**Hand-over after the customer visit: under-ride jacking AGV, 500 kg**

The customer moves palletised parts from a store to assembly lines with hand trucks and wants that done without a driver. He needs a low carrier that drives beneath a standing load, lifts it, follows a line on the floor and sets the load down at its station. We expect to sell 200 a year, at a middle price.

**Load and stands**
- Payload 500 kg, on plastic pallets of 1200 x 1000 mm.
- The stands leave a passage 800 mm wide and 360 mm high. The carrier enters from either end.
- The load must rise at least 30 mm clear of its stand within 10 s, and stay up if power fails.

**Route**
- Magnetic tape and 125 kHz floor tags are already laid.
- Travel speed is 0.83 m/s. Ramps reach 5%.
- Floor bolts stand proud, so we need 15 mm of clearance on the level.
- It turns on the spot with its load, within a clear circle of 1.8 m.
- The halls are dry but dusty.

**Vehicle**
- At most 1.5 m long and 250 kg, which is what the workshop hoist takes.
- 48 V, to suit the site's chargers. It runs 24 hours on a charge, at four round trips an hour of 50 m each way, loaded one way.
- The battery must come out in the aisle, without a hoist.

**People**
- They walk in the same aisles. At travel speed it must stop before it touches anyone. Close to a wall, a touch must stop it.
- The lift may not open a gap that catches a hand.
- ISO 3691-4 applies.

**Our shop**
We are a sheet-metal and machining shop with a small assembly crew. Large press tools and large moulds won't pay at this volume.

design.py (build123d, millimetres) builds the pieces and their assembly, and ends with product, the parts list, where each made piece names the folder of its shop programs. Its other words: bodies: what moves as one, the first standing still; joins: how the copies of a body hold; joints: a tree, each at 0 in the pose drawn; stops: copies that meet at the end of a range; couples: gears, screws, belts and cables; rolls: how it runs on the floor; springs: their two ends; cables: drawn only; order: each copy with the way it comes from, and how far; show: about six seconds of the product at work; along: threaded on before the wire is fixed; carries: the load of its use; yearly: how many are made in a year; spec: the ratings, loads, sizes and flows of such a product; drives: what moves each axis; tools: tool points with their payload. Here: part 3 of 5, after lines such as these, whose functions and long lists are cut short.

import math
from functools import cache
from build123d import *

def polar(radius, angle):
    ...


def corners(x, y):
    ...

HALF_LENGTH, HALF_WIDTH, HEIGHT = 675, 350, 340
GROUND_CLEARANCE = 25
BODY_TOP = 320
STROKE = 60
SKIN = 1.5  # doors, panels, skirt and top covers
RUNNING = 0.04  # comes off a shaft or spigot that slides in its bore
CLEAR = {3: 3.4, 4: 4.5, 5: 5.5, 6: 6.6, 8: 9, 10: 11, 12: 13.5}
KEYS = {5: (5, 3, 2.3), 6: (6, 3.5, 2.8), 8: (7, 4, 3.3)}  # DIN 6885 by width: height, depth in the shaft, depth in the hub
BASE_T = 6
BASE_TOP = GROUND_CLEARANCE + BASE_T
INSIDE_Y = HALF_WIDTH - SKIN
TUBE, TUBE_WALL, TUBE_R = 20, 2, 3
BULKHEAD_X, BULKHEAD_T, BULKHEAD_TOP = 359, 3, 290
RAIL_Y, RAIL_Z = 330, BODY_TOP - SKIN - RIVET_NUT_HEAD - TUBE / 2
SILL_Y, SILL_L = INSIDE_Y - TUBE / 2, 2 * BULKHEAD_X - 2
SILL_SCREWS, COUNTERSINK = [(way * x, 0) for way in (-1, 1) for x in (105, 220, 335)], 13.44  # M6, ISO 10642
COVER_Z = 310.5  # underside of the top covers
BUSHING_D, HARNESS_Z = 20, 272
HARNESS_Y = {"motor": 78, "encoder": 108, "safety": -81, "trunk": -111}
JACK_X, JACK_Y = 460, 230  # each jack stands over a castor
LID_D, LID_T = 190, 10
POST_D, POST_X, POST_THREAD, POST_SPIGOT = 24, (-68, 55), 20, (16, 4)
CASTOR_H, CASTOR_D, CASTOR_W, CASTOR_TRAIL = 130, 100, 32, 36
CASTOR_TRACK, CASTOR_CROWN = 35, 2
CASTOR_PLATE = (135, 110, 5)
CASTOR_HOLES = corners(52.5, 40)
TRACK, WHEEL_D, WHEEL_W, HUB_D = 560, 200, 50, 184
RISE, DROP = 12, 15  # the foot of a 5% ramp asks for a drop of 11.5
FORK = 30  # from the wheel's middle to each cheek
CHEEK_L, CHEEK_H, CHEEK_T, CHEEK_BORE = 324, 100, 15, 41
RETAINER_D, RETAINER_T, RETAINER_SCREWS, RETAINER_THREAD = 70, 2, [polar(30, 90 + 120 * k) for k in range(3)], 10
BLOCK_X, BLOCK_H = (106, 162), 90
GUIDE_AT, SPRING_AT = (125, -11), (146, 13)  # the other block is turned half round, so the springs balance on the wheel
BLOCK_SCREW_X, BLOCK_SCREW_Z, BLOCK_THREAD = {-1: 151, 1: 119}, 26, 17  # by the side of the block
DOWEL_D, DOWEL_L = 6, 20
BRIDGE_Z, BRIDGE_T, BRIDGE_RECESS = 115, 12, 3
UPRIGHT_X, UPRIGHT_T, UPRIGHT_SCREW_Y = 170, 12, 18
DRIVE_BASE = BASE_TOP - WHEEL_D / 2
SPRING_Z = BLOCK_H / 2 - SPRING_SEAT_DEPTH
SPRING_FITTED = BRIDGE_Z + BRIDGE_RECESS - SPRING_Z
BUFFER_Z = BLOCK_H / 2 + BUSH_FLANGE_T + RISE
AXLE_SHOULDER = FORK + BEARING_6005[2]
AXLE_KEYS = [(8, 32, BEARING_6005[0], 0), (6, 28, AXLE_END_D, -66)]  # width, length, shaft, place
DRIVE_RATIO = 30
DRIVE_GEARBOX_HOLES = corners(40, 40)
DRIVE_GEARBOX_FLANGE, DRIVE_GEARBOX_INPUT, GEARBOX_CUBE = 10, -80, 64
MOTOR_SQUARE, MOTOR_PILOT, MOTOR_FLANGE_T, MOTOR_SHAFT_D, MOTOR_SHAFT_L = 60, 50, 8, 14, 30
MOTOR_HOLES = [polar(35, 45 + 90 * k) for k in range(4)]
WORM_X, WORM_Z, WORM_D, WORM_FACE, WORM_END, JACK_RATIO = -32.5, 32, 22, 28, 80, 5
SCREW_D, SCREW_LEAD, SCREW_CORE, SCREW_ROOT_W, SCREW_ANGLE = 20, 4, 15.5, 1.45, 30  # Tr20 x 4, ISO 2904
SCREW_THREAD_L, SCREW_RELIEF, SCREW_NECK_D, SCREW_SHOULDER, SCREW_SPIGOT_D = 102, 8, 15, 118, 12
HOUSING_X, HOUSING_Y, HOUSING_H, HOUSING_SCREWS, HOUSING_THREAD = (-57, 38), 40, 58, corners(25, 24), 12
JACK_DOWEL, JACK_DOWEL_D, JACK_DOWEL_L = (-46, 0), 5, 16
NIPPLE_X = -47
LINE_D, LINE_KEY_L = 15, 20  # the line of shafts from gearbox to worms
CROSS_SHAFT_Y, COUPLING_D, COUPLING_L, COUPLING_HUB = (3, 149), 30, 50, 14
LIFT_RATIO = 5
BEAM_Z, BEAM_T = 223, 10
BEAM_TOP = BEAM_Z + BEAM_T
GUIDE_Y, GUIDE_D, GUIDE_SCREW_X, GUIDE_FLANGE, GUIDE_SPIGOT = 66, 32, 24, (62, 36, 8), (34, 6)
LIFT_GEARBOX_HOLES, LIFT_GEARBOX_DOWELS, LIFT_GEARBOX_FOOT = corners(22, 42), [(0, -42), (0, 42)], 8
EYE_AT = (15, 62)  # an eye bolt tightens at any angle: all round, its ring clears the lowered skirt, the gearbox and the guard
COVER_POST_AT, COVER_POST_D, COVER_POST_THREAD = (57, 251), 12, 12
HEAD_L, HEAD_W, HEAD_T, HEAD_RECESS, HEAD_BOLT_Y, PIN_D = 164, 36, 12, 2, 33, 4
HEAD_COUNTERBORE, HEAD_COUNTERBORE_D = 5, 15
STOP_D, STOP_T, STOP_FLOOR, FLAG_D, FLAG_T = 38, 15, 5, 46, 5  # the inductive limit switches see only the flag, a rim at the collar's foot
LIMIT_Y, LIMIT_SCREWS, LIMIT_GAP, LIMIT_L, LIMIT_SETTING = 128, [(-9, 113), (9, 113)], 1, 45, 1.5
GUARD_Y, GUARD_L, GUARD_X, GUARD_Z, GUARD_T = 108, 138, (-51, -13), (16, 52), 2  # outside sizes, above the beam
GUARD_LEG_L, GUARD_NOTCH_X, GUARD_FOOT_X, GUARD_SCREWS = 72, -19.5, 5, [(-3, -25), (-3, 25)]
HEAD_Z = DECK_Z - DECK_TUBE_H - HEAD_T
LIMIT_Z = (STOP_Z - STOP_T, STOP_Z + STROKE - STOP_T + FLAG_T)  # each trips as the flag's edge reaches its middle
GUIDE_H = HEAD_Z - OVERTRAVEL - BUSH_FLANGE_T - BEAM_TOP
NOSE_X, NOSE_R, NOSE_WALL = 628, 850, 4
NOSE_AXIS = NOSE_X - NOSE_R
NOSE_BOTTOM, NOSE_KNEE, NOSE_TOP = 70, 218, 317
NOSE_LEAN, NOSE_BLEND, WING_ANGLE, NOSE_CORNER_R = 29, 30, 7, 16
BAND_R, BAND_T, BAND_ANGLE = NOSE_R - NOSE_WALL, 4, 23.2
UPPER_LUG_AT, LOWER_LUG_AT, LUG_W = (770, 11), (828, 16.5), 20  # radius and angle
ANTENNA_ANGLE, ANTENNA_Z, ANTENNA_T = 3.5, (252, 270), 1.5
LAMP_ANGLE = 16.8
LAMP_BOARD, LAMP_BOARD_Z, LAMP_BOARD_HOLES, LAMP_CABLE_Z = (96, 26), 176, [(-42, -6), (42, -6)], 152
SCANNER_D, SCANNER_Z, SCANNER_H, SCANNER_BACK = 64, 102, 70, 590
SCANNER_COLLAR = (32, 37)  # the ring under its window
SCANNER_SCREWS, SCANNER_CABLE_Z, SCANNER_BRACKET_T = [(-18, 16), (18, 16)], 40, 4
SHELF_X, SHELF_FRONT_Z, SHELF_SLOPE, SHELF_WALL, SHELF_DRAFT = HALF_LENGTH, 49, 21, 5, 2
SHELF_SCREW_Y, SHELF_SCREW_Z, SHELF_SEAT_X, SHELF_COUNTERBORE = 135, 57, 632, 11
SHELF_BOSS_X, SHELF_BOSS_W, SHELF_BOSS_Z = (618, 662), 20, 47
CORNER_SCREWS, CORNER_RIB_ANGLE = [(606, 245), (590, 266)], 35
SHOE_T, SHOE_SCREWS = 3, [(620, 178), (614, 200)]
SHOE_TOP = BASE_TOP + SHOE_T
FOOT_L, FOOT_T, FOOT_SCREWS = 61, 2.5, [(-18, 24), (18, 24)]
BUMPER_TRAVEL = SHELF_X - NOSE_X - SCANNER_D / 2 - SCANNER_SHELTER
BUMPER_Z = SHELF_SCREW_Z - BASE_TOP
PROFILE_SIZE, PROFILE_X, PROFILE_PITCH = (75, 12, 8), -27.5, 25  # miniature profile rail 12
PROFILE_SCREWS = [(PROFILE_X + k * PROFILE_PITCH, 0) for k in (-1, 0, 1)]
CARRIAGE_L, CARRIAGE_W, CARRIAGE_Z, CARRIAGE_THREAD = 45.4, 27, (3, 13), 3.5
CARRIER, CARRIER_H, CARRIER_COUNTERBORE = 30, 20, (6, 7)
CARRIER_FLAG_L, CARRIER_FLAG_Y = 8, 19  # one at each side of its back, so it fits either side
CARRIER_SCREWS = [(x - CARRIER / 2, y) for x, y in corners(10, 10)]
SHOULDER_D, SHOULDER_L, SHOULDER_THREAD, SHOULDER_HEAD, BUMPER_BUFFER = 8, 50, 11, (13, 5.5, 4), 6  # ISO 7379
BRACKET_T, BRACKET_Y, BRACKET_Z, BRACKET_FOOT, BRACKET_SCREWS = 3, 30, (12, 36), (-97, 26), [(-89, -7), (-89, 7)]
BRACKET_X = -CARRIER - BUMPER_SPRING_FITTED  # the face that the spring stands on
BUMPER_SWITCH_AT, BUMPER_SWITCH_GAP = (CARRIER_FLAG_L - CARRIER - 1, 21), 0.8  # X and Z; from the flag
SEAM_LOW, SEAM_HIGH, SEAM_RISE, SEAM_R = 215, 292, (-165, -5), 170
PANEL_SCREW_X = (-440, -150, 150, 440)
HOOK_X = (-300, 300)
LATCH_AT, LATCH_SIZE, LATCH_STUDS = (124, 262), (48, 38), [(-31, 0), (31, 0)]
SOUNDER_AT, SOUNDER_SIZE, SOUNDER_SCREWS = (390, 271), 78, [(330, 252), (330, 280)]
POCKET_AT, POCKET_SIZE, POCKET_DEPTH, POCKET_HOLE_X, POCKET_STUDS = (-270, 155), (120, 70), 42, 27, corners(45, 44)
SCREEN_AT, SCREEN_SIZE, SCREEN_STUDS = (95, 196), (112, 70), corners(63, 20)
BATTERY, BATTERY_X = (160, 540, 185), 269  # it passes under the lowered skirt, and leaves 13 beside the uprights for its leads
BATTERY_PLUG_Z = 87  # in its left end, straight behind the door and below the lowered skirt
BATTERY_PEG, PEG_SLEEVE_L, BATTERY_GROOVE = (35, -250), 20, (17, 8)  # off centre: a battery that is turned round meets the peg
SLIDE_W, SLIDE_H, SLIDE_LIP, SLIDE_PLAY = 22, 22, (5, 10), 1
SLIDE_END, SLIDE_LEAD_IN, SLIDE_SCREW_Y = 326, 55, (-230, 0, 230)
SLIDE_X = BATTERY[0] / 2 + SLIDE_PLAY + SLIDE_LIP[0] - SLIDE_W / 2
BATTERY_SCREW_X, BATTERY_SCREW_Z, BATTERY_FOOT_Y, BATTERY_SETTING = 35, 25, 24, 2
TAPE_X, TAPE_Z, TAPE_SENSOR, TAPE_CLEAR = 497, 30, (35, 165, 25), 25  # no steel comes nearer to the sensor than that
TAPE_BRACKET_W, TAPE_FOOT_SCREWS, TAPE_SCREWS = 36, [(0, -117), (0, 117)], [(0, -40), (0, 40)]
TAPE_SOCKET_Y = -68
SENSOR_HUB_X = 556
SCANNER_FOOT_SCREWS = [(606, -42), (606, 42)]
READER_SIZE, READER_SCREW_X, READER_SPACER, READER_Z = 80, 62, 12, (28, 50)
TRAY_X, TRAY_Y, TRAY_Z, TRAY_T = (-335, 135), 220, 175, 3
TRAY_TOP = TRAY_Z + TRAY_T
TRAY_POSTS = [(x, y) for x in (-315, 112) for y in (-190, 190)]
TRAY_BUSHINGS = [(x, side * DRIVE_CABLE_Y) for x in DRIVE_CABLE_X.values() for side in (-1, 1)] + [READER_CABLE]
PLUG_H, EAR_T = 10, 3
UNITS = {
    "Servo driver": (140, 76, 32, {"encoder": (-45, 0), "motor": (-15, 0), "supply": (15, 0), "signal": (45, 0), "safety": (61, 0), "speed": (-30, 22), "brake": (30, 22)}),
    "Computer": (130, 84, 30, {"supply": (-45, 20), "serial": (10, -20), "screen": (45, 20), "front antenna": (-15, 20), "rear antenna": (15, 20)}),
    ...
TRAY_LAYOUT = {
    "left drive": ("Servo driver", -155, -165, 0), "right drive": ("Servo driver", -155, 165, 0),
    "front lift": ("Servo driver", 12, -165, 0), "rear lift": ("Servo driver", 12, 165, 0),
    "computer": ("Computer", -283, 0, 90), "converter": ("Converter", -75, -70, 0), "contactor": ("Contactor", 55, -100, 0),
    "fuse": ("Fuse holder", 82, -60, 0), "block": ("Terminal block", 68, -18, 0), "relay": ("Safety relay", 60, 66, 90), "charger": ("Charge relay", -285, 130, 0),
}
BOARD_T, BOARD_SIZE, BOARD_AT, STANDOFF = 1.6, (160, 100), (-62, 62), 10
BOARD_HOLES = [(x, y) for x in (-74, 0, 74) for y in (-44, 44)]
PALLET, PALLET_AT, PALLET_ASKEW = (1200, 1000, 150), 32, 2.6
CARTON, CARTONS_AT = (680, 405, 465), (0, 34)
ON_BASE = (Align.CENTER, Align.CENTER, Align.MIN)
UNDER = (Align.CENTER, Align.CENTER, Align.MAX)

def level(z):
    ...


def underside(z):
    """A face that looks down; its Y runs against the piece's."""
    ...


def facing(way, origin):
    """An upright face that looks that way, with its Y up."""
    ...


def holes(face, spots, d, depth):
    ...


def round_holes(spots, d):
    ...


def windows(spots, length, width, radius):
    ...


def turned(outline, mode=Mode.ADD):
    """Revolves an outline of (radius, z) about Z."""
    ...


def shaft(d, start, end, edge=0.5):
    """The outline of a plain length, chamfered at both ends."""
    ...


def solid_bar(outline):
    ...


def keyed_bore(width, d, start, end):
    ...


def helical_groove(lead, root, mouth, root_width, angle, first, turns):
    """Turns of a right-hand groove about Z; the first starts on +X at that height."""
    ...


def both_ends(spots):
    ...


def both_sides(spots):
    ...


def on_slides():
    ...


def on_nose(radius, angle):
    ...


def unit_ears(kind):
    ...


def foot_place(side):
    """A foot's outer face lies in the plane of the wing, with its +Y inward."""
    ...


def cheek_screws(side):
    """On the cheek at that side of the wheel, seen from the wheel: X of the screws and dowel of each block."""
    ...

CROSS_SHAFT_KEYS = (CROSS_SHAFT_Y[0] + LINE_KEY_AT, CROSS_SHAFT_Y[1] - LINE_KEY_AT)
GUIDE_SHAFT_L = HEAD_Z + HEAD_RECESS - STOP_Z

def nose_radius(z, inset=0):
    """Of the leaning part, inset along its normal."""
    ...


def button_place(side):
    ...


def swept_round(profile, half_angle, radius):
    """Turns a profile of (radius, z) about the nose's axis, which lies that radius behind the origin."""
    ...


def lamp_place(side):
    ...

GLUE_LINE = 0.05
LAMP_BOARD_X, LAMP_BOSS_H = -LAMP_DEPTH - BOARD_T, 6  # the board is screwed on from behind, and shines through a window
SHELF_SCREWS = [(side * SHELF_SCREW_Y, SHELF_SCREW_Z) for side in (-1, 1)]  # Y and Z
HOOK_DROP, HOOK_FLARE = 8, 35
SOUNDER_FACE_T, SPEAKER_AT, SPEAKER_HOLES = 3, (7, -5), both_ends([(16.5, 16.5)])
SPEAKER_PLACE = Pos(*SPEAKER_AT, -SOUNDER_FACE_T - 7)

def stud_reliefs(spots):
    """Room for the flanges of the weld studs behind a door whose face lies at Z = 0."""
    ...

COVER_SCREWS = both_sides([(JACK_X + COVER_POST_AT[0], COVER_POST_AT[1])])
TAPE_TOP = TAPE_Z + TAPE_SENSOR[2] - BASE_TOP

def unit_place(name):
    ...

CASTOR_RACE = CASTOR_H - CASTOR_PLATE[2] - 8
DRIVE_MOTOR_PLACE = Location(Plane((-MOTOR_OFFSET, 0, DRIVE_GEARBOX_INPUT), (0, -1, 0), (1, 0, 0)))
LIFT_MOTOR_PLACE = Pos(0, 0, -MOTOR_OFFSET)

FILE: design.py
def make_jack_screw():
    neck = [(SCREW_NECK_D / 2, SCREW_THREAD_L), (SCREW_NECK_D / 2, SCREW_THREAD_L + SCREW_RELIEF), (SCREW_D / 2, SCREW_THREAD_L + SCREW_RELIEF)]
    spigot = SCREW_SPIGOT_D - RUNNING
    head = [(SCREW_D / 2, SCREW_SHOULDER), (spigot / 2, SCREW_SHOULDER), *shaft(spigot, 0, SCREW_SHOULDER + HEAD_T - 0.5)[2:]]
    with BuildPart() as screw:
        turned(solid_bar([*shaft(SCREW_D, 0, 0, 1.5)[:2], (SCREW_D / 2, SCREW_THREAD_L), *neck, *head]))
        add(helical_groove(SCREW_LEAD, SCREW_CORE / 2, SCREW_D / 2 + 0.3, SCREW_ROOT_W, SCREW_ANGLE, -SCREW_LEAD, SCREW_THREAD_L // SCREW_LEAD + 2), mode=Mode.SUBTRACT)
        holes(facing((1, 0, 0), (SCREW_D / 2, 0, SCREW_SHOULDER + HEAD_T / 2)), [(0, 0)], PIN_D, SCREW_D)
    return screw.part


COUPLING_SCREWS = both_sides([(0, (COUPLING_L - COUPLING_HUB) / 2)])


def make_coupling():
    """A steel bellows between two keyed hubs."""
    r, bellows, folds = COUPLING_D / 2, COUPLING_L - 2 * COUPLING_HUB, 6
    waves = [(r - 1 - 2.5 * (k % 2 == 0), bellows * (k / (2 * folds) - 0.5)) for k in range(2 * folds + 1)]
    with BuildPart() as coupling:
        turned(solid_bar([*shaft(COUPLING_D, -COUPLING_L / 2, 0)[:2], (r, -bellows / 2), *waves, (r, bellows / 2), *shaft(COUPLING_D, 0, COUPLING_L / 2)[2:]]))
        keyed_bore(5, LINE_D + RUNNING, -COUPLING_L / 2, COUPLING_L / 2)
        Cylinder(r - 4.5, bellows, mode=Mode.SUBTRACT)
        holes(facing((-1, 0, 0), (-r, 0, 0)), COUPLING_SCREWS, 5, r)  # M5
    return coupling.part


def make_limit_switch():
    """Its sensing face lies at Z = 0."""
    with BuildPart() as switch:
        turned(solid_bar(shaft(8, -LIMIT_L, 0, 0.4)))
    return switch.part


def antenna_point(z, off):
    """Radius and height, that far off the nose's inner face."""
    return Vector(nose_radius(z, NOSE_WALL), z) - Vector(polar(off, NOSE_LEAN))


def make_antenna():
    """A flexible strip, stuck inside the plastic nose and clear of all steel. The origin lies on the nose's axis."""
    with BuildPart() as antenna:
        swept_round([antenna_point(z, off) for z, off in zip(ANTENNA_Z + ANTENNA_Z[::-1], (GLUE_LINE, GLUE_LINE, ANTENNA_T, ANTENNA_T))], ANTENNA_ANGLE, 0)
    return antenna.part


def make_scanner():
    """The origin lies under the middle of its back."""
    r, axis = SCANNER_D / 2, NOSE_X - SCANNER_BACK
    back = facing((-1, 0, 0), (0, 0, 0))
    with BuildPart() as scanner:
        with BuildSketch(Plane.XZ.shift_origin((axis, 0, 0))):
            Polygon(*solid_bar([(r - 3, 0), (r - 1, 2), (r - 1, SCANNER_COLLAR[0]), *((r, z) for z in SCANNER_COLLAR), (r - 5, SCANNER_COLLAR[1] + 1), (r - 2, 58), (r, 59), (r, SCANNER_H - 3), (r - 3, SCANNER_H)]), align=None)
        revolve(axis=Axis((axis, 0, 0), (0, 0, 1)))
        with BuildSketch():
            RectangleRounded(axis - 8, SCANNER_D - 4, 4, align=(Align.MIN, Align.CENTER))
        extrude(amount=SCANNER_H - 14)
        with Locations(back.location * Pos(0, SCANNER_CABLE_Z)):
            Cylinder(5, 10, align=ON_BASE)
        holes(back, SCANNER_SCREWS, 4, 9)
    return scanner.part


def make_bumper_rail():
    """Tapped, for screws from below."""
    with BuildPart() as rail:
        with Locations((PROFILE_X, 0)):
            Box(*PROFILE_SIZE, align=ON_BASE)
        with Locations(*both_sides([(PROFILE_X, PROFILE_SIZE[1] / 2)])):
            with Locations((0, 0, 5.5)):
                Box(PROFILE_SIZE[0], 1.6, 2, mode=Mode.SUBTRACT)  # ball tracks
        holes(level(PROFILE_SIZE[2]), PROFILE_SCREWS, 4, PROFILE_SIZE[2])
    return rail.part


def make_bumper_carriage():
    low, high = CARRIAGE_Z
    with BuildPart() as carriage:
        with Locations((-CARRIER / 2, 0, low)):
            Box(CARRIAGE_L - 13, CARRIAGE_W, high - low, align=ON_BASE)
            Box(CARRIAGE_L, CARRIAGE_W - 1, high - low - 0.5, align=ON_BASE)  # end caps
            Box(CARRIAGE_L, PROFILE_SIZE[1] + 0.1, PROFILE_SIZE[2] - low + 0.05, align=ON_BASE, mode=Mode.SUBTRACT)
        with Locations(*both_sides([(-CARRIER / 2, PROFILE_SIZE[1] / 2)])):
            with Locations((0, 0, 5.5)):
                Box(CARRIAGE_L, 1.5, 1.9)  # the rows of balls
        holes(level(high), CARRIER_SCREWS, 3, CARRIAGE_THREAD)
    return carriage.part


# Panel switches and sockets for 22 holes: the panel's front lies at Z = 0

BUTTON_TRAVEL, BUTTON_DEEP, E_STOP_TRAVEL, CONTACTS_DEEP, CONTACT_PITCH = 3, 37, 4, 47, 10
CHARGE_PINS = [(-4.5, -2, 4), (4.5, -2, 4), (0, 4.5, 2)]  # plus, minus and pilot: X, Y and bore


def make_button_body():
    with BuildPart() as body:
        turned(solid_bar([(10, -30), (10, -16), (11, -16), (11, 0), (12.5, 0), (12.5, 1.4), (11.7, 2.2)]))
        holes(level(2.2), [(0, 0)], 17.2, 2.5 + BUTTON_TRAVEL)
        with Locations((-5.5, 0, -30), (0, 0, -30), (5.5, 0, -30)):
            Box(0.5, 2.8, BUTTON_DEEP - 30, align=UNDER)
    return body.part


def make_button_cap():
    with BuildPart() as cap:
        turned(solid_bar(shaft(17, -0.3, 5.2, 0.3)))
    return cap.part


def panel_barrel(collar, bore, depth):
    turned(solid_bar([(11, -13), (11, 0), (14.75, 0), (14.75, collar - 1.2), (13.5, collar)]))
    holes(level(collar), [(0, 0)], bore, depth)

def make_stop_body():
    with BuildPart() as body:
        turned(solid_bar([(11, -13), (11, 0), (13, 0), (13, 7), (12, 8)]))
        holes(level(8), [(0, 0)], 14.2, 1 + E_STOP_TRAVEL)
    return body.part


def make_stop_head():
    with BuildPart() as head:
        turned(solid_bar([(7, 7), (7, 12.5), (13.5, 12.5), (13.5, 19)]))
        fillet(head.edges().sort_by(Axis.Z)[-1], 4)
    return head.part


def make_key_switch_body():
    with BuildPart() as body:
        panel_barrel(9, 19.2, 7)
    return body.part


def make_key_switch_lock():
    with BuildPart() as lock:
        turned(solid_bar(shaft(19, 2, 10.5, 0.6)))
        with BuildSketch(Plane.YZ):
            with Locations((0, 16)):
                Rectangle(8, 12)
            with Locations((0, 31)):
                RectangleRounded(24, 20, 7)
            round_holes([(0, 36)], 5)
        extrude(amount=1, both=True)
    return lock.part


def make_contact_block(deep, contacts):
    row = [CONTACT_PITCH * (k - (contacts - 1) / 2) for k in range(contacts)]
    with BuildPart() as block:
        with BuildSketch(level(-9)):
            RectangleRounded(29.5, 29.5, 2)
        extrude(amount=-10)
        holes(level(-9), [(0, 0)], 22.05, 4)  # it clips on the barrel
        with Locations(*[(x, 0, -19) for x in row]):
            Box(9.7, 38, deep - 19, align=UNDER)
        holes(underside(-deep), both_sides([(x, 14) for x in row]), 6.5, 3)
    return block.part


def make_charge_socket():
    """Its contacts are sleeves, sunk in a plastic face that no finger or key bridges."""
    with BuildPart() as socket:
        panel_barrel(6, 19, 4)
        turned(solid_bar([(9, -30), (9, -13)]))
        for x, y, d in CHARGE_PINS:
            holes(level(2), [(x, y)], d, 18)
    return socket.part


def make_charge_cap():
    with BuildPart() as cap:
        turned(solid_bar([(9.3, 2.5), (9.7, 3.5), (9.7, 6), (14, 6), (14, 9), (4, 9), (3, 14), (5, 17)]))
    return cap.part


# What sits in a door: the door's face lies at Z = 0

LATCH_DEEP, LATCH_PAD, LATCH_TRAVEL = 14, (12, 3), 6
BOLT_T, BOLT_RAMP = 7.5, (7, 5.5)  # the ramp is higher than the bolt reaches behind the panel


def door_flange(size, studs):
    with BuildSketch(level(-SKIN)) as flange:
        RectangleRounded(*size, 4)
        round_holes(studs, CLEAR[4])
    extrude(flange.sketch, -3)
    stud_reliefs(studs)


def make_latch_case():
    with BuildPart() as case:
        with BuildSketch(level(1.5)):
            RectangleRounded(*LATCH_SIZE, 3)
        extrude(amount=-LATCH_DEEP)
        door_flange((2 * LATCH_STUDS[1][0] + 14, 20), LATCH_STUDS)
        with Locations((-1.5, 0, 1.5)):
            Box(3, LATCH_SIZE[1], 2.4, mode=Mode.SUBTRACT)
        with Locations((-13, 0, 1.5)):
            Cylinder(7, 1, align=ON_BASE)
            Box(1.5, 8, 6, mode=Mode.SUBTRACT)  # keyway
        with Locations((LATCH_PAD[0], LATCH_PAD[1] - LATCH_TRAVEL / 2, 1.5)):
            Box(18.2, 24.2 + LATCH_TRAVEL, 8.1, align=UNDER, mode=Mode.SUBTRACT)
        with Locations((LATCH_PAD[0], LATCH_SIZE[1] / 2, -SKIN - 0.1)):
            Box(12.2, 20, BOLT_T + 0.2, align=UNDER, mode=Mode.SUBTRACT)
    return case.part


def make_latch_bolt():
    """It reaches up behind the upper panel."""
    with BuildPart() as bolt:
        with Locations((*LATCH_PAD, 1.5)):
            Box(18, 24, 8, align=UNDER)
            with Locations((0, 2)):
                Box(13, 14, 4, align=UNDER, mode=Mode.SUBTRACT)  # finger pull
        foot, tip, face = LATCH_PAD[1] + 11, SEAM_HIGH + 5 - LATCH_AT[1], -SKIN - 0.2
        with BuildSketch(Plane.YZ.offset(LATCH_PAD[0])):
            Polygon((foot, face), (foot, face - BOLT_T), (tip - BOLT_RAMP[1], face - BOLT_T), (tip, face - BOLT_T + BOLT_RAMP[0]), (tip, face), align=None)
        extrude(amount=6, both=True)
    return bolt.part


SCREEN_DEEP = 18


def make_touch_screen():
    with BuildPart() as screen:
        with BuildSketch():
            RectangleRounded(*SCREEN_SIZE, 3)
        extrude(amount=-SCREEN_DEEP)
        door_flange((2 * SCREEN_STUDS[1][0] + 14, SCREEN_SIZE[1] + 8), SCREEN_STUDS)
        Box(95, 54, 0.5, align=UNDER, mode=Mode.SUBTRACT)
    return screen.part


def make_speaker():
    """The front of its flange lies at Z = 0."""
    with BuildPart() as speaker:
        with BuildSketch():
            RectangleRounded(40, 40, 3.5)
            round_holes(SPEAKER_HOLES, 3.2)
        extrude(amount=-0.8)
        turned(solid_bar([(14, -18.8), (15, -17), (15, -8.8), (16.5, -8.8), (17.9, -0.8)]))
        turned(solid_bar([(5.5, -5), (16.5, 0)]), Mode.SUBTRACT)
    return speaker.part


# Battery and electrics

BATTERY_PLUG_SIZE, BATTERY_SOCKET, BATTERY_POLE_Y = (16, 36, 42), 14, 9
PLUG_HANDLE, PLUG_HANDLE_T = (76, 52), 7  # wide and long; its bar


def battery_front():
    return facing((0, -1, 0), (0, -BATTERY[1] / 2, BATTERY_PLUG_Z))


def make_battery():
    with BuildPart() as battery:
        Box(*BATTERY, align=ON_BASE)
        fillet(battery.edges().filter_by(Axis.Y), 4)
        with Locations((BATTERY_PEG[0], 0)):
            Box(BATTERY_GROOVE[0], BATTERY[1], BATTERY_GROOVE[1], align=ON_BASE, mode=Mode.SUBTRACT)
        for side in (-1, 1):
            end = facing((0, side, 0), (0, side * BATTERY[1] / 2, BATTERY_SCREW_Z))
            holes(end, both_ends([(BATTERY_SCREW_X, 0)]), 6, 16)
            with BuildSketch(end):
                with Locations((0, 125)):
                    SlotOverall(110, 30)  # grip
            extrude(amount=-18, mode=Mode.SUBTRACT)
        with Locations(battery_front()):
            Box(*BATTERY_PLUG_SIZE[:2], BATTERY_SOCKET, align=UNDER, mode=Mode.SUBTRACT)
    return battery.part


def make_battery_plug():
    """The pack's hand isolator. Its leads leave sideways through the handle."""
    with BuildPart() as plug:
        Box(*BATTERY_PLUG_SIZE, align=ON_BASE)
        chamfer(plug.edges().group_by(Axis.Z)[0], 1)
        with BuildSketch(Plane.YZ):
            with Locations((0, BATTERY_PLUG_SIZE[2] - PLUG_HANDLE_T - 1 + PLUG_HANDLE[1] / 2)):
                RectangleRounded(*PLUG_HANDLE, PLUG_HANDLE_T + 5)
                RectangleRounded(*(length - 2 * PLUG_HANDLE_T for length in PLUG_HANDLE), 5, mode=Mode.SUBTRACT)
        extrude(amount=PLUG_HANDLE_T / 2, both=True)
    return plug.part


def plugs(spots, z):
    with Locations(*((x, y, z) for x, y in spots)):
        Box(12, 10, PLUG_H, align=ON_BASE)


def make_unit(kind):
    length, width, height, sockets = UNITS[kind]
    with BuildPart() as unit:
        Box(length, width, height, align=ON_BASE)
        chamfer(unit.edges().filter_by(Axis.X).group_by(Axis.Z)[-1], 2)
        if kind in ("Servo driver", "Computer", "Converter"):
            with Locations(*((0, y, z) for y in (-width / 2, width / 2) for z in range(6, height - 4, 5))):
                Box(length, 10, 2.5, mode=Mode.SUBTRACT)  # cooling fins
        with BuildSketch():
            RectangleRounded(length + 22, min(width - 10, 30), 3)
            round_holes(unit_ears(kind), CLEAR[4])
        extrude(amount=EAR_T)
        plugs(sockets.values(), height)
    return unit.part


def make_tape_sensor():
    with BuildPart() as sensor:
        Box(*TAPE_SENSOR, align=ON_BASE)
        fillet(sensor.edges().filter_by(Axis.Z), 3)
        plugs([(0, TAPE_SOCKET_Y)], TAPE_SENSOR[2])
        holes(level(TAPE_SENSOR[2]), TAPE_SCREWS, 4, 10)
    return sensor.part


def make_tag_reader():
    with BuildPart() as reader:
        with BuildSketch(level(READER_Z[0])):
            RectangleRounded(READER_SIZE, READER_SIZE, 8)
        extrude(amount=READER_Z[1] - READER_Z[0])
        with BuildSketch(level(BASE_TOP + READER_SPACER)):
            SlotCenterToCenter(2 * READER_SCREW_X, 20)
            round_holes(both_ends([(READER_SCREW_X, 0)]), CLEAR[4])
        extrude(amount=EAR_T)
        plugs([(0, 0)], READER_Z[1])
    return reader.part


# Cargo


def make_pallet():
    length, width, height = PALLET
    with BuildPart() as pallet:
        with BuildSketch():
            rim = RectangleRounded(length, width, 14).wire()
            windows(corners(235, 225), 290, 290, 20)
        extrude(amount=height - 36)
        for plane, middle, span in ((Plane.XZ, 232, 315), (Plane.YZ, 225, 310)):
            with BuildSketch(plane):
                with Locations((-middle, 68), (middle, 68)):
                    Rectangle(span, 92)  # fork openings
            extrude(amount=length, both=True, mode=Mode.SUBTRACT)
        grid = [Wire.make_rect(49, 44, Plane(cell)) for cell in GridLocations(60, 55, 19, 17)]
        extrude(Pos(0, 0, height) * Face(rim, grid), -36, clean=False)
    return pallet.part


def make_carton():
    with BuildPart() as carton:
        Box(*CARTON, align=ON_BASE)
        fillet(carton.edges(), 5)
    return carton.part


# The assembly line
# Every screw of drives, lift and castors, and each spring rod, goes in with medium thread locker.
# Bushes, dowels, keys and clinched parts are drawn at their nominal size; their own tolerance makes the press fit

X, Y, Z = Vector(1, 0, 0), Vector(0, 1, 0), Vector(0, 0, 1)
HERE, FLIP = Location(), Rot(180, 0, 0)
ENDS, SIDES = {"rear": HERE, "front": Rot(0, 0, 180)}, {"left": -1, "right": 1}
PLACES, BODIES = {}, {"frame": []}
JOINS, JOINTS, STOPS, COUPLES, SPRINGS, DRIVES, WHEELS = [], [], [], [], [], [], []


def along_y(side):
    """Lays what is drawn along Z toward that side."""
    return Rot(-90 * side, 0, 0)


def listed(vector):
    return [round(v, 4) + 0.0 for v in vector]


def join(a, b, how):
    JOINS.append([a, b, how])


class Bench:
    """A station of the line. It places copies in its own frame and keeps the order in which they go in."""

    def __init__(self, name, place=HERE, body="frame"):
        self.name, self.place, self.body, self.steps = name, place, body, []

    def aside(self, name, place=HERE, body=None):
        return Bench(name, self.place * place, body or self.body)

    def point(self, *point):
        return listed((self.place * Pos(*point)).position)

    def way(self, way):
        return listed(Vector(self.point(way)) - self.place.position)

    def copy(self, piece, place=HERE, body=None):
        PLACES.setdefault(piece, []).append(self.place * place)
        name = f"{piece}-{len(PLACES[piece])}"
        BODIES.setdefault(body or self.body, []).append(name)
        return name

    def step(self, names, way=Z, travel=100, **more):
        self.steps.append({"put": names, **({"from": self.way(way), "travel": travel} if self.steps and "path" not in more else {}), **more})
        return names

    def put(self, piece, place=HERE, way=Z, travel=100, body=None, **more):
        return self.step([self.copy(piece, place, body)], way, travel, **more)[0]

    def fit(self, bench, way=Z, travel=400, **more):
        self.steps += [{"group": bench.name, "steps": bench.steps}]
        self.step([f"@{bench.name}"], way, travel, **more)

    def fasten(self, piece, face, spots=((0, 0),), travel=40, into=None, how="press", **more):
        """Copies that go straight in through a face."""
        face = Plane(face) if isinstance(face, Location) else face
        names = self.step([self.copy(piece, face.location * Pos(spot)) for spot in spots], face.z_dir, travel, **more)
        for name in names if into else ():
            join(name, into, how)
        return names

    def key(self, shaft_name, place, width, length, d, z):
        """In the keyseat of a shaft that stands at that place."""
        self.fasten(f"Key {width}x{length}", place * Pos(d / 2 - KEYS[width][1], 0, z) * Rot(0, 90, 0), travel=20, into=shaft_name)

    def joint(self, name, kind, on, at, axis, **more):
        """It moves the body of the same name."""
        JOINTS.append({"name": name, "type": kind, "on": on, "moves": name, "at": self.point(*at), "axis": self.way(axis), **more})


def weld_frame(line):
    base = line.put("Base plate", Pos(0, 0, GROUND_CLEARANCE))

    def weld(piece, place, *onto, way=Z):
        name = line.put(piece, place, way, 350)
        for other in onto:
            join(name, other, "weld")
        return name

    for end in ENDS.values():
        for side in SIDES.values():
            cup = weld("Castor cup", end * Pos(JACK_X, side * JACK_Y, BASE_TOP), base)
            lid = weld("Cup lid", end * Pos(JACK_X, side * JACK_Y, CASTOR_H), cup)
            for x in POST_X:
                weld("Jack post", end * Pos(JACK_X + x, side * JACK_Y, CASTOR_H + LID_T), lid)
    bulkheads = [weld("Bulkhead", end * Pos(BULKHEAD_X, 0), base) for end in ENDS.values()]
    rails = [weld("Top rail", Pos(0, side * RAIL_Y, RAIL_Z), *bulkheads) for side in SIDES.values()]
    for side, rail in zip(SIDES.values(), rails):
        line.fasten("Rivet nut M4", level(RAIL_Z + TUBE / 2), [(x, side * RAIL_Y) for x in PANEL_SCREW_X], into=rail, how="crimp")
    for end, bulkhead in zip(ENDS.values(), bulkheads):
        line.fasten("Cable bushing", end * facing((1, 0, 0), (BULKHEAD_X + BULKHEAD_T, 0, HARNESS_Z)).location, [(y, 0) for y in HARNESS_Y.values()], 15, bulkhead, "snap")


def fit_castor(line, name, x, y):
    castor, fork = line.aside(name, Pos(x, y)), f"{name} swivel"
    parts = [castor.copy("Castor plate"), castor.copy("Castor fork", body=fork)]
    castor.joint(fork, "hinge", "frame", (0, 0, CASTOR_RACE), Z)
    for k, side in enumerate(SIDES.values(), 1):
        wheel, middle = f"{name} wheel {k}", (CASTOR_TRAIL, side * CASTOR_TRACK / 2, CASTOR_D / 2)
        parts.append(castor.copy("Castor wheel", Pos(middle) * along_y(1), wheel))
        castor.joint(wheel, "hinge", fork, middle, Y)
        WHEELS.append([wheel, parts[-1]])
    line.step(parts, -Z, 150)
    for side in SIDES.values():  # each screw comes up beside the fork, then moves in over it
        spots = [spot for spot in CASTOR_HOLES if spot[1] * side < 0]  # seen from below
        line.fasten("Screw M10x16", castor.place * underside(CASTOR_H - CASTOR_PLATE[2]).location, spots, path=[[0, 0, -17], [0, side * 15, 0], [0, 0, -150]])


def fit_wheel(module, body, cheek_name):
    """Each ring is pressed by its own face, so no force goes through the balls. Gives the tread."""
    wheel = module.aside(body, along_y(1), body)

    def bearing(z, travel):
        return module.step([wheel.copy("Bearing 6005 outer ring", Pos(0, 0, z), module.body), wheel.copy("Bearing 6005 inner ring", Pos(0, 0, z))], Y, travel)

    located = bearing(-AXLE_SHOULDER, 40)
    join(located[0], cheek_name, "press")
    inside = along_y(1) * Pos(0, 0, -FORK) * Rot(0, 0, 180)
    module.put("Bearing retainer", inside, Y)
    module.fasten("Button screw M4x10", inside * Pos(0, 0, RETAINER_T), RETAINER_SCREWS)
    axle = module.step([wheel.copy("Axle")], -Y, 150)[0]
    for key in AXLE_KEYS:
        wheel.key(axle, HERE, *key)
    module.steps += [step | {"from": module.way(X), "travel": 20} for step in wheel.steps]
    rim = wheel.aside(f"{body} rim")
    hub, tread = rim.put("Wheel hub"), rim.put("Wheel tread")
    join(tread, hub, "overmould")
    module.fit(rim, Y, 100)
    for seated in (located[1], hub, bearing(FORK, 30)[1]):
        join(seated, axle, "press")
    module.step([wheel.copy("End washer", Pos(0, 0, AXLE_SHOULDER))], Y, 40)
    module.step([wheel.copy("Button screw M10x20", Pos(0, 0, AXLE_SHOULDER + 2.5))], Y, 40)
    return tread


def bushed(bench, piece, spot, bottom, top):
    """A piece with a flanged bush pressed into each end of its bore. Gives it and the upper bush."""
    name = bench.put(piece)
    bench.fasten("Bush", Pos(*spot, bottom) * FLIP, into=name)
    return name, bench.fasten("Bush", Pos(*spot, top), into=name)[0]


def fit_servo(bench, motor, place, rotor_body):
    parts = bench.step([bench.copy(f"{motor} case", place), bench.copy(f"{motor} rotor", place, rotor_body)], -Plane(place).z_dir, 60)
    bench.fasten("Screw M5x16", place * underside(-MOTOR_FLANGE_T).location, MOTOR_HOLES, 160)
    axis = bench.aside(rotor_body, place)
    axis.joint(rotor_body, "hinge", bench.body, (0, 0, 0), Z)
    return parts


def fit_drive(line, name, side):
    carriage, wheel, rotor = f"{name} suspension", f"{name} wheel", f"{name} rotor"
    module = line.aside(f"{name} drive", Location((0, side * TRACK / 2, WHEEL_D / 2), 90 - 90 * side), carriage)
    # Below 0 the wheel follows a dip in the floor, or hangs when the vehicle is lifted
    module.joint(carriage, "slide", "frame", (0, 0, 0), Z, range=[-DROP, RISE])
    JOINTS.append({"name": wheel, "type": "hinge", "on": carriage, "moves": wheel, "at": module.point(0, 0, 0), "axis": [0, 1, 0]})
    cheek_place = {1: Pos(0, FORK) * along_y(-1), -1: ENDS["front"] * Pos(0, FORK) * along_y(-1)}
    cheek_spots = [(x, z) for x in cheek_screws(1) for z in (-BLOCK_SCREW_Z, BLOCK_SCREW_Z)]
    tread, bushes = fit_wheel(module, wheel, module.put("Inner cheek", cheek_place[-1])), []
    for end_name, end in ENDS.items():
        bench = module.aside(f"{name} {end_name} block", end)
        block, bush = bushed(bench, "Sliding block", GUIDE_AT, -BLOCK_H / 2, BLOCK_H / 2)
        bushes.append(bush)
        for way, x in BLOCK_SCREW_X.items():
            bench.fasten("Dowel 6x20", facing((0, way, 0), (x, way * (FORK - DOWEL_L / 2), 0)), into=block)
        module.fit(bench, Y, 80)
    # For a new tyre the door, the sill and this cheek come off; the lock nuts draw the wheel off the floor, and a puller takes it out sideways
    module.put("Outer cheek", cheek_place[1], Y)

    for end in ENDS.values():
        module.put("Spring rod", end * Pos(*SPRING_AT, SPRING_Z), travel=60)
        seat = module.aside("seat", end * Pos(*SPRING_AT, SPRING_Z))
        SPRINGS.append({"copy": module.put("Suspension spring", end * Pos(*SPRING_AT, SPRING_Z), travel=150, body="frame"),
                        "from": [carriage, seat.point(0, 0, 0)], "to": ["frame", seat.point(0, 0, SPRING_FITTED)]})
        rod = module.put("Guide rod", end * Pos(*GUIDE_AT, DRIVE_BASE), travel=200, body="frame")
        buffer = module.put("Buffer", end * Pos(*GUIDE_AT, BUFFER_Z), body="frame")
        join(buffer, rod, "press")
    portal = module.aside(f"{name} bridge", body="frame")
    bridge = portal.put("Bridge plate", Pos(0, 0, BRIDGE_Z))
    portal.step([portal.copy("Upright", Pos(x, 0, DRIVE_BASE)) for x in (-UPRIGHT_X, UPRIGHT_X)], -Z)
    portal.fasten("Screw M6x25", level(BRIDGE_Z + BRIDGE_T), corners(UPRIGHT_X, UPRIGHT_SCREW_Y))
    module.fit(portal, Z, 250)
    nuts = module.fasten("Lock nut M12", level(BRIDGE_Z + BRIDGE_T + DROP), both_ends([SPRING_AT]))
    module.body = "frame"
    module.fasten("Screw M10x25", level(BRIDGE_Z + BRIDGE_T), both_ends([GUIDE_AT]))
    STOPS.extend([{"joint": carriage, "at": -DROP, "between": [nuts[0], bridge]}, {"joint": carriage, "at": RISE, "between": [bushes[-1], buffer]}])
    # Each block can still turn on its dowels. The rods, standing in the bridge, set the two parallel; only then are the cheeks screwed tight.
    module.body = carriage
    for way in (-1, 1):
        module.fasten("Screw M8x30", cheek_place[way] * underside(-CHEEK_T).location, cheek_spots)

    output_place = Pos(0, -FORK - CHEEK_T) * along_y(1)
    gearbox = output_place * Rot(0, 0, 90 - 90 * side)  # both motors point to the front
    gears = module.step([module.copy("Drive gearbox case", gearbox), module.copy("Drive gearbox output", output_place, wheel),
                         module.copy("Drive gearbox input", gearbox * DRIVE_MOTOR_PLACE, rotor)], -Y)
    module.fasten("Screw M8x25", gearbox * underside(-DRIVE_GEARBOX_FLANGE).location, DRIVE_GEARBOX_HOLES, 150)
    motor = fit_servo(module, "Drive motor", gearbox * DRIVE_MOTOR_PLACE, rotor)
    COUPLES.append({"follows": rotor, "drive": wheel, "ratio": DRIVE_RATIO, "between": [gears[2], gears[1]], "unit": True})
    DRIVES.append({"joint": wheel, "by": motor, "rated": 34, "peak": 100, "speed": 480, "brake": True})  # 0.83 m/s at 2400 rpm
    WHEELS.append([wheel, tread])

    line.fit(module, side * Y, 300)
    below = module.place * Pos(0, 0, GROUND_CLEARANCE - WHEEL_D / 2) * FLIP
    line.fasten("Button screw M10x20", below, both_ends([(GUIDE_AT[0], -GUIDE_AT[1])]))
    line.fasten("Button screw M6x16", below, corners(UPRIGHT_X, UPRIGHT_SCREW_Y))
    sill = Pos(0, side * SILL_Y, BASE_TOP)
    line.put("Sill", sill, side * Y)
    line.fasten("Countersunk screw M6x25", sill * Pos(0, 0, TUBE), SILL_SCREWS)


HEAD_RAISED = HEAD_Z + STROKE - BEAM_TOP  # above the beam


def build_jack(beam, name, side, line_body):
    """Gives the bench and the jack's screw."""
    jack, nut_body, worm_place = beam.aside(name, Pos(0, side * JACK_Y, BEAM_T)), f"{name} nut", Pos(WORM_X, 0, WORM_Z) * along_y(-side)
    housing, worm, wheel, screw = jack.step([jack.copy("Jack housing"), jack.copy("Worm", worm_place, line_body), jack.copy("Worm wheel", Pos(0, 0, WORM_Z), nut_body),
                                             jack.copy("Jack screw", Pos(0, 0, HEAD_RAISED - SCREW_SHOULDER), "lift")])
    jack.fasten("Grease nipple", level(HOUSING_H), [(NIPPLE_X, 0)])
    jack.fasten("Dowel 5x16", underside(JACK_DOWEL_L / 2), [JACK_DOWEL], into=housing)
    jack.joint(nut_body, "hinge", "frame", (0, 0, WORM_Z), Z)
    COUPLES.append({"follows": nut_body, "drive": "lift", "ratio": -360 / SCREW_LEAD, "between": [wheel, screw], "unit": True})
    COUPLES.append({"follows": line_body, "drive": nut_body, "ratio": JACK_RATIO, "between": [worm, wheel], "unit": True})
    return jack, screw


def fit_lift(line, name, end):
    beam, line_body, rotor = line.aside(f"{name} lift", end * Pos(JACK_X, 0, BEAM_Z)), f"{name} shafts", f"{name} rotor"
    beam.put("Lift beam")
    gearbox = Pos(WORM_X, 0, BEAM_T + WORM_Z)
    unit = beam.aside(f"{name} lift gearbox", gearbox)
    gears = unit.step([unit.copy("Lift gearbox case"), unit.copy("Lift gearbox output", along_y(1), line_body), unit.copy("Lift gearbox input", LIFT_MOTOR_PLACE, rotor)])
    unit.fasten("Dowel 5x16", underside(JACK_DOWEL_L / 2 - WORM_Z), LIFT_GEARBOX_DOWELS, into=gears[0])
    beam.fit(unit, Z, 100)
    beam.fasten("Screw M6x16", Pos(WORM_X, 0, BEAM_T + LIFT_GEARBOX_FOOT), LIFT_GEARBOX_HOLES, 80)
    beam.joint(line_body, "hinge", "frame", gearbox.position, Y)
    motor = fit_servo(beam, "Lift motor", gearbox * LIFT_MOTOR_PLACE, rotor)
    DRIVES.append({"joint": "lift", "by": motor, "rated": 5500, "peak": 16500, "speed": 7.5, "brake": True})  # 25:1 and a lead of 4, at 22% in all
    for side_name, side in SIDES.items():
        jack_name, guides = f"{name} jack {1 + (side > 0)}", both_sides([(0, GUIDE_Y)])
        top = Pos(0, side * JACK_Y, BEAM_T)
        for k, spot in enumerate(guides, 1):
            guide = beam.aside(f"{jack_name} guide {k}", top * Pos(spot))
            bushed(guide, "Guide housing", (0, 0), -GUIDE_SPIGOT[1], GUIDE_H)
            beam.fit(guide, Z, 100)
        beam.fasten("Screw M6x16", top * Pos(0, 0, GUIDE_FLANGE[2]), corners(GUIDE_SCREW_X, GUIDE_Y), 80)
        shafts = beam.aside(f"{jack_name} shaft", gearbox * along_y(side), line_body)
        cross_shaft, middle = shafts.put("Cross shaft"), (CROSS_SHAFT_Y[1] + JACK_Y - WORM_END) / 2
        for z in CROSS_SHAFT_KEYS:
            shafts.key(cross_shaft, HERE, 5, LINE_KEY_L, LINE_D, z)
        coupling = shafts.put("Coupling", Pos(0, 0, middle))
        beam.fit(shafts, side * Y, 40)
        jack, screw = build_jack(beam, jack_name, side, line_body)
        beam.fit(jack, Z, 100, aside={coupling: beam.way(-side * Y * (COUPLING_L / 2 + 1))})
        beam.fasten("Screw M6x20", Pos(0, side * JACK_Y) * FLIP, HOUSING_SCREWS)
        beam.body = line_body
        beam.fasten("Set screw M5x6", facing((-1, 0, 0), (WORM_X - LINE_D / 2 - 6, side * middle, BEAM_T + WORM_Z)), [(y, x) for x, y in COUPLING_SCREWS])
        beam.body = "lift"
        head = top * Pos(0, 0, HEAD_RAISED)
        beam.fasten("Guide shaft", head * Pos(0, 0, HEAD_RECESS - GUIDE_SHAFT_L), guides, 200)
        plate = beam.put("Head plate", head)
        beam.fasten("Button screw M8x20", head * Pos(0, 0, HEAD_T - HEAD_COUNTERBORE), guides)
        join(beam.fasten("Spring pin", head * Pos(0, 0, HEAD_T / 2) * Rot(0, 90, 0), into=plate)[0], screw, "press")
        foot = head * Pos(0, 0, HEAD_RECESS - GUIDE_SHAFT_L)
        beam.step([beam.copy("Stop collar", foot * Pos(*spot, -STOP_T)) for spot in guides], -Z)
        beam.fasten("Button screw M8x20", foot * underside(-STOP_FLOOR).location, guides)
        beam.body = "frame"
        beam.put("Shaft guard", Pos(0, side * GUARD_Y, BEAM_T))
        beam.fasten("Screw M4x10", Pos(0, side * GUARD_Y, BEAM_T + GUARD_T), GUARD_SCREWS, 80)
    COUPLES.append({"follows": rotor, "drive": line_body, "ratio": LIFT_RATIO, "between": [gears[2], gears[1]], "unit": True})
    limits = beam.aside(f"{name} limits")
    limits.put("Limit bracket")
    spots = [(0, BEAM_Z - z) for z in LIMIT_Z]
    limits.fasten("Limit switch", along_y(1) * Pos(0, 0, LIMIT_FACE), spots, 60)
    limits.fasten("Switch nut M8", along_y(1) * Pos(0, 0, LIMIT_Y + 2), spots)
    limits.step([limits.copy("Switch nut M8", along_y(1) * Pos(*spot, LIMIT_Y - 4)) for spot in spots], -Y, 60)
    beam.fit(limits, -Z, 100)
    beam.fasten("Screw M4x10", underside(-2), [(x, -y) for x, y in LIMIT_SCREWS], 100)
    beam.step([beam.copy("Eye bolt", Location((*spot, BEAM_T), 90)) for spot in both_sides([EYE_AT])], Z, 40)
    beam.fasten("Cover post", level(BEAM_T), both_sides([COVER_POST_AT]))
    beam.fasten("Screw M4x20", underside(0), both_sides([COVER_POST_AT]))
    line.fit(beam, Z, 300)
    line.fasten("Screw M10x25", end * Pos(JACK_X, 0, BEAM_TOP), both_sides([(x, JACK_Y) for x in POST_X]), 100)


LIMIT_FACE = JACK_Y - GUIDE_Y - FLAG_D / 2 - LIMIT_GAP
SENSOR_HUB_PLACE = Location((SENSOR_HUB_X, 0, BASE_TOP), 90)


def fit_sensors(line, name, end):
    tape = line.aside(f"{name} tape sensor", end * Pos(TAPE_X, 0, BASE_TOP))
    tape.put("Tape bracket")
    tape.put("Tape sensor", Pos(0, 0, TAPE_Z - BASE_TOP), -Z)
    tape.fasten("Screw M4x10", level(TAPE_TOP + 2), TAPE_SCREWS)
    line.fit(tape)
    line.fasten("Screw M4x10", tape.place * Pos(0, 0, 2), TAPE_FOOT_SCREWS, 60)
    line.put("Sensor hub", end * SENSOR_HUB_PLACE)
    line.fasten("Screw M4x10", end * SENSOR_HUB_PLACE * Pos(0, 0, EAR_T), unit_ears("Sensor hub"), 60)
    scanner = line.aside(f"{name} scanner", end * Pos(SCANNER_BACK, 0, BASE_TOP))
    scanner.put("Scanner bracket")
    scanner.put("Scanner", Pos(0, 0, SCANNER_Z - BASE_TOP), X)
    scanner.fasten("Screw M4x10", facing((-1, 0, 0), (-SCANNER_BRACKET_T, 0, SCANNER_Z - BASE_TOP)), SCANNER_SCREWS)
    line.fit(scanner)
    line.fasten("Screw M6x10", end * Pos(0, 0, BASE_TOP + SCANNER_BRACKET_T), SCANNER_FOOT_SCREWS, 150)


def bumper_place(side):
    return Pos(SHELF_BOSS_X[0], side * SHELF_SCREW_Y, BASE_TOP)


def bumper_switch_place(side):
    """It stands in the wing toward the vehicle's middle, and looks across at the carrier's flag."""
    return facing((0, side, 0), (BUMPER_SWITCH_AT[0], -side * (CARRIER_FLAG_Y + BUMPER_SWITCH_GAP), BUMPER_SWITCH_AT[1])).location


def fit_bumper_guides(line, name, end):
    body, wing = f"{name} bumper", BRACKET_Y - CARRIER_FLAG_Y - BUMPER_SWITCH_GAP
    for k, side in enumerate(SIDES.values(), 1):
        guide, switch = line.aside(f"{body} guide {k}", end * bumper_place(side), body), bumper_switch_place(side)
        guide.step([guide.copy("Bumper rail", body="frame"), guide.copy("Bumper carriage")])
        guide.put("Bumper carrier")
        guide.fasten("Screw M3x16", level(CARRIAGE_Z[1] + CARRIER_H - CARRIER_COUNTERBORE[1]), CARRIER_SCREWS)
        seat = guide.aside(f"{body} bracket {k}", body="frame")
        seat.put("Bumper bracket")
        seat.fasten("Switch nut M8", switch * Pos(0, 0, BRACKET_T - wing), travel=10)
        seat.put("Bumper switch", switch, -side * Y, 60)
        seat.fasten("Switch nut M8", switch * underside(-wing).location, travel=60)
        spring = guide.put("Bumper spring", facing((1, 0, 0), (BRACKET_X, 0, BUMPER_Z)).location, body="frame")
        guide.fit(seat, -X, 100)
        SPRINGS.append({"copy": spring, "from": ["frame", guide.point(BRACKET_X, 0, BUMPER_Z)], "to": [body, guide.point(-CARRIER, 0, BUMPER_Z)]})
        back = facing((-1, 0, 0), (BRACKET_X - BRACKET_T, 0, BUMPER_Z))
        buffer = guide.fasten("Bumper buffer", back)[0]
        guide.fasten("Shoulder screw", back.offset(BUMPER_BUFFER), travel=80)
        line.fit(guide)
        line.fasten("Button screw M4x12", guide.place * underside(-BASE_T).location, PROFILE_SCREWS)
        line.fasten("Screw M4x10", guide.place * Pos(0, 0, BRACKET_T), BRACKET_SCREWS, 80)
    line.aside(body, end).joint(body, "slide", "frame", (SHELF_X, 0, SHELF_SCREW_Z), -X, range=[0, BUMPER_TRAVEL])
    STOPS.append({"joint": body, "at": 0, "between": [buffer, seat.steps[0]["put"][0]]})


BATTERY_PLACE = Pos(BATTERY_X, 0, BASE_TOP + SLIDE_H)
BATTERY_PLUG_PLACE = BATTERY_PLACE * battery_front().offset(-BATTERY_SOCKET).location
BOARD_PLACE = Pos(*BOARD_AT, TRAY_Z + STANDOFF)

def fit_electrics(line):
    reader = both_ends([(READER_SCREW_X, 0)])
    line.fasten("Reader spacer", level(BASE_TOP), reader)
    line.put("Tag reader")
    line.fasten("Screw M4x20", level(BASE_TOP + READER_SPACER + EAR_T), reader)
    for name, end in ENDS.items():
        slide = line.aside(f"{name} battery slide", Pos(BATTERY_X, 0, BASE_TOP) * end * Pos(SLIDE_X, 0))
        slide.fasten("Insert M6", underside(0), [(0, y) for y in SLIDE_SCREW_Y], into=slide.put("Battery slide"))
        line.fit(slide, Z, 40)
    line.fasten("Button screw M6x16", underside(GROUND_CLEARANCE), on_slides())
    line.fasten("Peg sleeve", Pos(BATTERY_X, 0, BASE_TOP), [BATTERY_PEG])
    line.fasten("Screw M8x25", Pos(BATTERY_X, 0, BASE_TOP + PEG_SLEEVE_L), [BATTERY_PEG])
    battery = line.put("Battery", BATTERY_PLACE, -Y, 680)
    for end in ENDS.values():
        clamp = Pos(BATTERY_X, 0, BASE_TOP) * end * Pos(0, BATTERY[1] / 2)
        line.put("Battery clamp", clamp, travel=300)
        line.fasten("Screw M6x16", clamp * facing((0, 1, 0), (0, 3, SLIDE_H + BATTERY_SCREW_Z)).location, both_ends([(BATTERY_SCREW_X, 0)]))
        line.fasten("Screw M6x10", clamp * Pos(0, BATTERY_FOOT_Y, 3), both_ends([(BATTERY_SCREW_X, 0)]))
    line.fasten("Tray post", level(BASE_TOP), TRAY_POSTS, 200)
    line.fasten("Button screw M6x16", underside(GROUND_CLEARANCE), TRAY_POSTS)
    bench = line.aside("electrics")
    tray = bench.put("Electrics tray", Pos(0, 0, TRAY_Z))
    for name, (kind, *_) in TRAY_LAYOUT.items():
        bench.fasten("Clinch nut M4", unit_place(name) * underside(-TRAY_T).location, unit_ears(kind), into=tray)
    bench.fasten("Standoff M3", Pos(*BOARD_AT, TRAY_Z), BOARD_HOLES, into=tray)
    bench.fasten("Cable bushing", level(TRAY_TOP), TRAY_BUSHINGS, into=tray, how="snap")
    for name, (kind, *_) in TRAY_LAYOUT.items():
        bench.put(kind, unit_place(name))
        bench.fasten("Screw M4x10", unit_place(name) * Pos(0, 0, EAR_T), unit_ears(kind), 80)
    bench.put("Controller board", BOARD_PLACE)
    bench.fasten("Screw M3x6", BOARD_PLACE * Pos(0, 0, BOARD_T), BOARD_HOLES)
    line.fit(bench)
    line.fasten("Screw M6x16", level(TRAY_TOP), TRAY_POSTS)
    line.fasten("Battery plug", BATTERY_PLUG_PLACE, travel=20, into=battery)  # its contact springs hold it, and a hand pulls it


def on_panel(x, side, z):
    return facing((0, side, 0), (x, side * HALF_WIDTH, z)).location


SOUNDER_PLACE = on_panel(SOUNDER_AT[0], -1, SOUNDER_AT[1])


def fit_sounder(line):
    bench = line.aside("sounder", SOUNDER_PLACE)
    bench.put("Sounder box")
    bench.put("Speaker", SPEAKER_PLACE, -Z)
    bench.fasten("Tapping screw 2.9x6.5", SPEAKER_PLACE * underside(-0.8).location, [(x, -y) for x, y in SPEAKER_HOLES])
    line.fit(bench, -Y, 60)
    face = facing((-1, 0, 0), (BULKHEAD_X, 0, 0)).location
    line.step([line.copy("Tapping screw 4.2x13", face * Pos(spot)) for spot in SOUNDER_SCREWS], path=[[-40, 0, 0], [0, 30, 0], [0, 0, 100]])


def lamp_board_place(side):
    return lamp_place(side) * facing((1, 0, 0), (LAMP_BOARD_X, 0, LAMP_BOARD_Z)).location


def fit_nose(line, name, end):
    bench = line.aside(f"{name} nose", end)
    nose = bench.put("Nose")
    band = bench.put("Band", Pos(NOSE_AXIS + BAND_R, 0), -X)
    join(band, nose, "glue")
    for k, side in enumerate(SIDES.values(), 1):
        upper, lower = (bench.aside(f"{name} {kind} lug {k}", Location((*on_nose(radius, side * angle), z), side * angle))
                        for kind, (radius, angle), z in (("upper", UPPER_LUG_AT, 0), ("lower", LOWER_LUG_AT, SHOE_TOP)))
        for part, piece, insert, face, shell in ((upper, "Upper lug", "Insert M4", level(COVER_Z), nose), (lower, "Lower lug", "Insert M6", underside(0), band)):
            copy = part.put(piece)
            part.fasten(insert, face, into=copy)
            bench.fit(part, -X, 100)
            join(copy, shell, "glue")
    join(bench.put("Antenna", Pos(NOSE_AXIS, 0), -X), nose, "glue")
    bench.put("Top cover", Pos(0, 0, COVER_Z), -X)
    bench.fasten("Button screw M4x10", level(COVER_Z + SKIN), both_sides([on_nose(*UPPER_LUG_AT)]))
    join(bench.put("Nose trim", Pos(0, 0, NOSE_TOP + 2 * GLUE_LINE)), nose, "glue")
    if name == "front":
        join(bench.put("Name panel", Pos(NOSE_AXIS, 0), X), nose, "glue")
    for side_name, side in SIDES.items():
        hand, outward = side_name.title(), Vector(polar(1, side * LAMP_ANGLE))
        rim = bench.put(f"{hand} lamp rim", lamp_place(side), X)
        join(rim, band, "glue")
        join(bench.put(f"{hand} lamp lens", lamp_place(side), -outward, 30), rim, "glue")
        lamp = bench.aside(f"{name} lamp {1 + (side > 0)}")
        join(lamp.put(f"{hand} lamp housing", lamp_place(side)), band, "glue")
        lamp.put("Lamp board", lamp_board_place(side), -outward)
        lamp.fasten("Tapping screw 2.9x9.5", lamp_board_place(side) * FLIP, [(x, -y) for x, y in LAMP_BOARD_HOLES])
        bench.fit(lamp, -X, 100)
        # The stop buttons stand at two diagonal corners, the reset buttons at the other two
        button, out = bench.aside("button", button_place(side)), Plane(button_place(side)).z_dir
        (fixed, moving), body, travel = (("Stop button body", "Stop button head"), f"{name} stop", E_STOP_TRAVEL) if side > 0 else (("Button body", "Button cap"), f"{name} reset", BUTTON_TRAVEL)
        bench.step([button.copy(fixed), button.copy(moving, body=body)], out, 60)
        bench.fasten("Button nut", button_place(side) * underside(-NOSE_WALL - 0.15).location)
        if side > 0:
            bench.put("Stop button contacts", button_place(side), -out, 30)
        button.joint(body, "slide", "frame", (0, 0, 0), -Z, range=[0, travel])
    bench.step([bench.copy("Nose shoe", place) for place in (Pos(0, 0, BASE_TOP), Pos(0, 0, SHOE_TOP) * FLIP)], -Z)
    bench.fasten("Button screw M6x16", underside(BASE_TOP), both_sides([on_nose(*LOWER_LUG_AT)]))
    for side_name in SIDES:
        bench.put(f"{side_name.title()} bumper corner", way=X)
    bench.fasten("Tapping screw 4.8x19", underside(BASE_TOP), both_sides(CORNER_SCREWS))

    # For service the vehicle stays on its wheels: the shelf comes off from the front, six screws from above, and the nose draws out with its corners
    outward = Vector(bench.way(X))
    line.fit(bench, outward, 200)
    line.fasten("Screw M6x10", end * Pos(0, 0, SHOE_TOP), both_sides(SHOE_SCREWS), 300)
    line.fasten("Button screw M4x10", end * Pos(0, 0, COVER_Z + SKIN), COVER_SCREWS)
    for side in SIDES.values():
        line.put("Corner foot", end * foot_place(side), -Z)
        line.fasten("Button screw M5x8", end * foot_place(side) * underside(-FOOT_T).location, [(x, -y) for x, y in FOOT_SCREWS])
    line.body = f"{name} bumper"
    STOPS.append({"joint": line.body, "at": BUMPER_TRAVEL, "between": [line.put("Shelf", end, outward), "Base plate-1"]})
    line.fasten("Screw M6x25", end * facing((1, 0, 0), (SHELF_SEAT_X, 0, 0)).location, SHELF_SCREWS, 80)
    line.body = "frame"


POCKET_PLACE = on_panel(POCKET_AT[0], 1, POCKET_AT[1])
KEY_PLACE, CHARGE_PLACE = (POCKET_PLACE * Pos(x, 0, -POCKET_DEPTH) for x in (-POCKET_HOLE_X, POCKET_HOLE_X))


def fit_door(line, name, side):
    bench = line.aside(f"{name} door")
    door_name = bench.put(f"{name.title()} door", Pos(0, side * HALF_WIDTH))
    for x in HOOK_X:
        join(bench.put("Door hook", Location((x, side * INSIDE_Y, BASE_TOP + TUBE), 90 + 90 * side), -side * Y), door_name, "weld")

    def on_studs(place, spots, fit_it):
        bench.fasten("Weld stud M4", place * underside(-SKIN).location, spots, into=door_name, how="weld")
        fit_it()
        bench.fasten("Nut M4", place * underside(-SKIN - 3).location, spots)

    latch, bolt = bench.aside("latch", on_panel(LATCH_AT[0], side, LATCH_AT[1])), f"{name} latch"
    on_studs(latch.place, LATCH_STUDS, lambda: bench.step([latch.copy("Latch case"), latch.copy("Latch bolt", body=bolt)], -side * Y, 40))
    latch.joint(bolt, "slide", "frame", (0, 0, 0), -Y, range=[0, LATCH_TRAVEL])
    if side > 0:
        screen = on_panel(SCREEN_AT[0], side, SCREEN_AT[1])
        on_studs(screen, SCREEN_STUDS, lambda: bench.put("Touch screen", screen, -Y))
        on_studs(POCKET_PLACE, POCKET_STUDS, lambda: bench.put("Switch pocket", POCKET_PLACE, -Y))
        key, charge = bench.aside("key", KEY_PLACE), bench.aside("charge", CHARGE_PLACE)
        bench.step([key.copy("Key switch body"), key.copy("Key switch lock", body="key")], Y)
        key.joint("key", "hinge", "frame", (0, 0, 0), Z, range=[-90, 0])  # push, off, on
        inlet = bench.put("Charge socket", CHARGE_PLACE, Y)
        bench.step([switch.copy("Panel nut M22", underside(-3).location) for switch in (key, charge)], -Y)
        bench.put("Key switch contacts", KEY_PLACE, -Y)
        join(bench.put("Charge cap", CHARGE_PLACE, Y), inlet, "press")
    line.fit(bench, path=[[0, 0, HOOK_DROP + 1], [0, side * 120, 0]])
    line.put(f"{name.title()} upper panel", Pos(0, side * HALF_WIDTH))
    line.fasten("Button screw M4x12", level(BODY_TOP), [(x, side * RAIL_Y) for x in PANEL_SCREW_X])
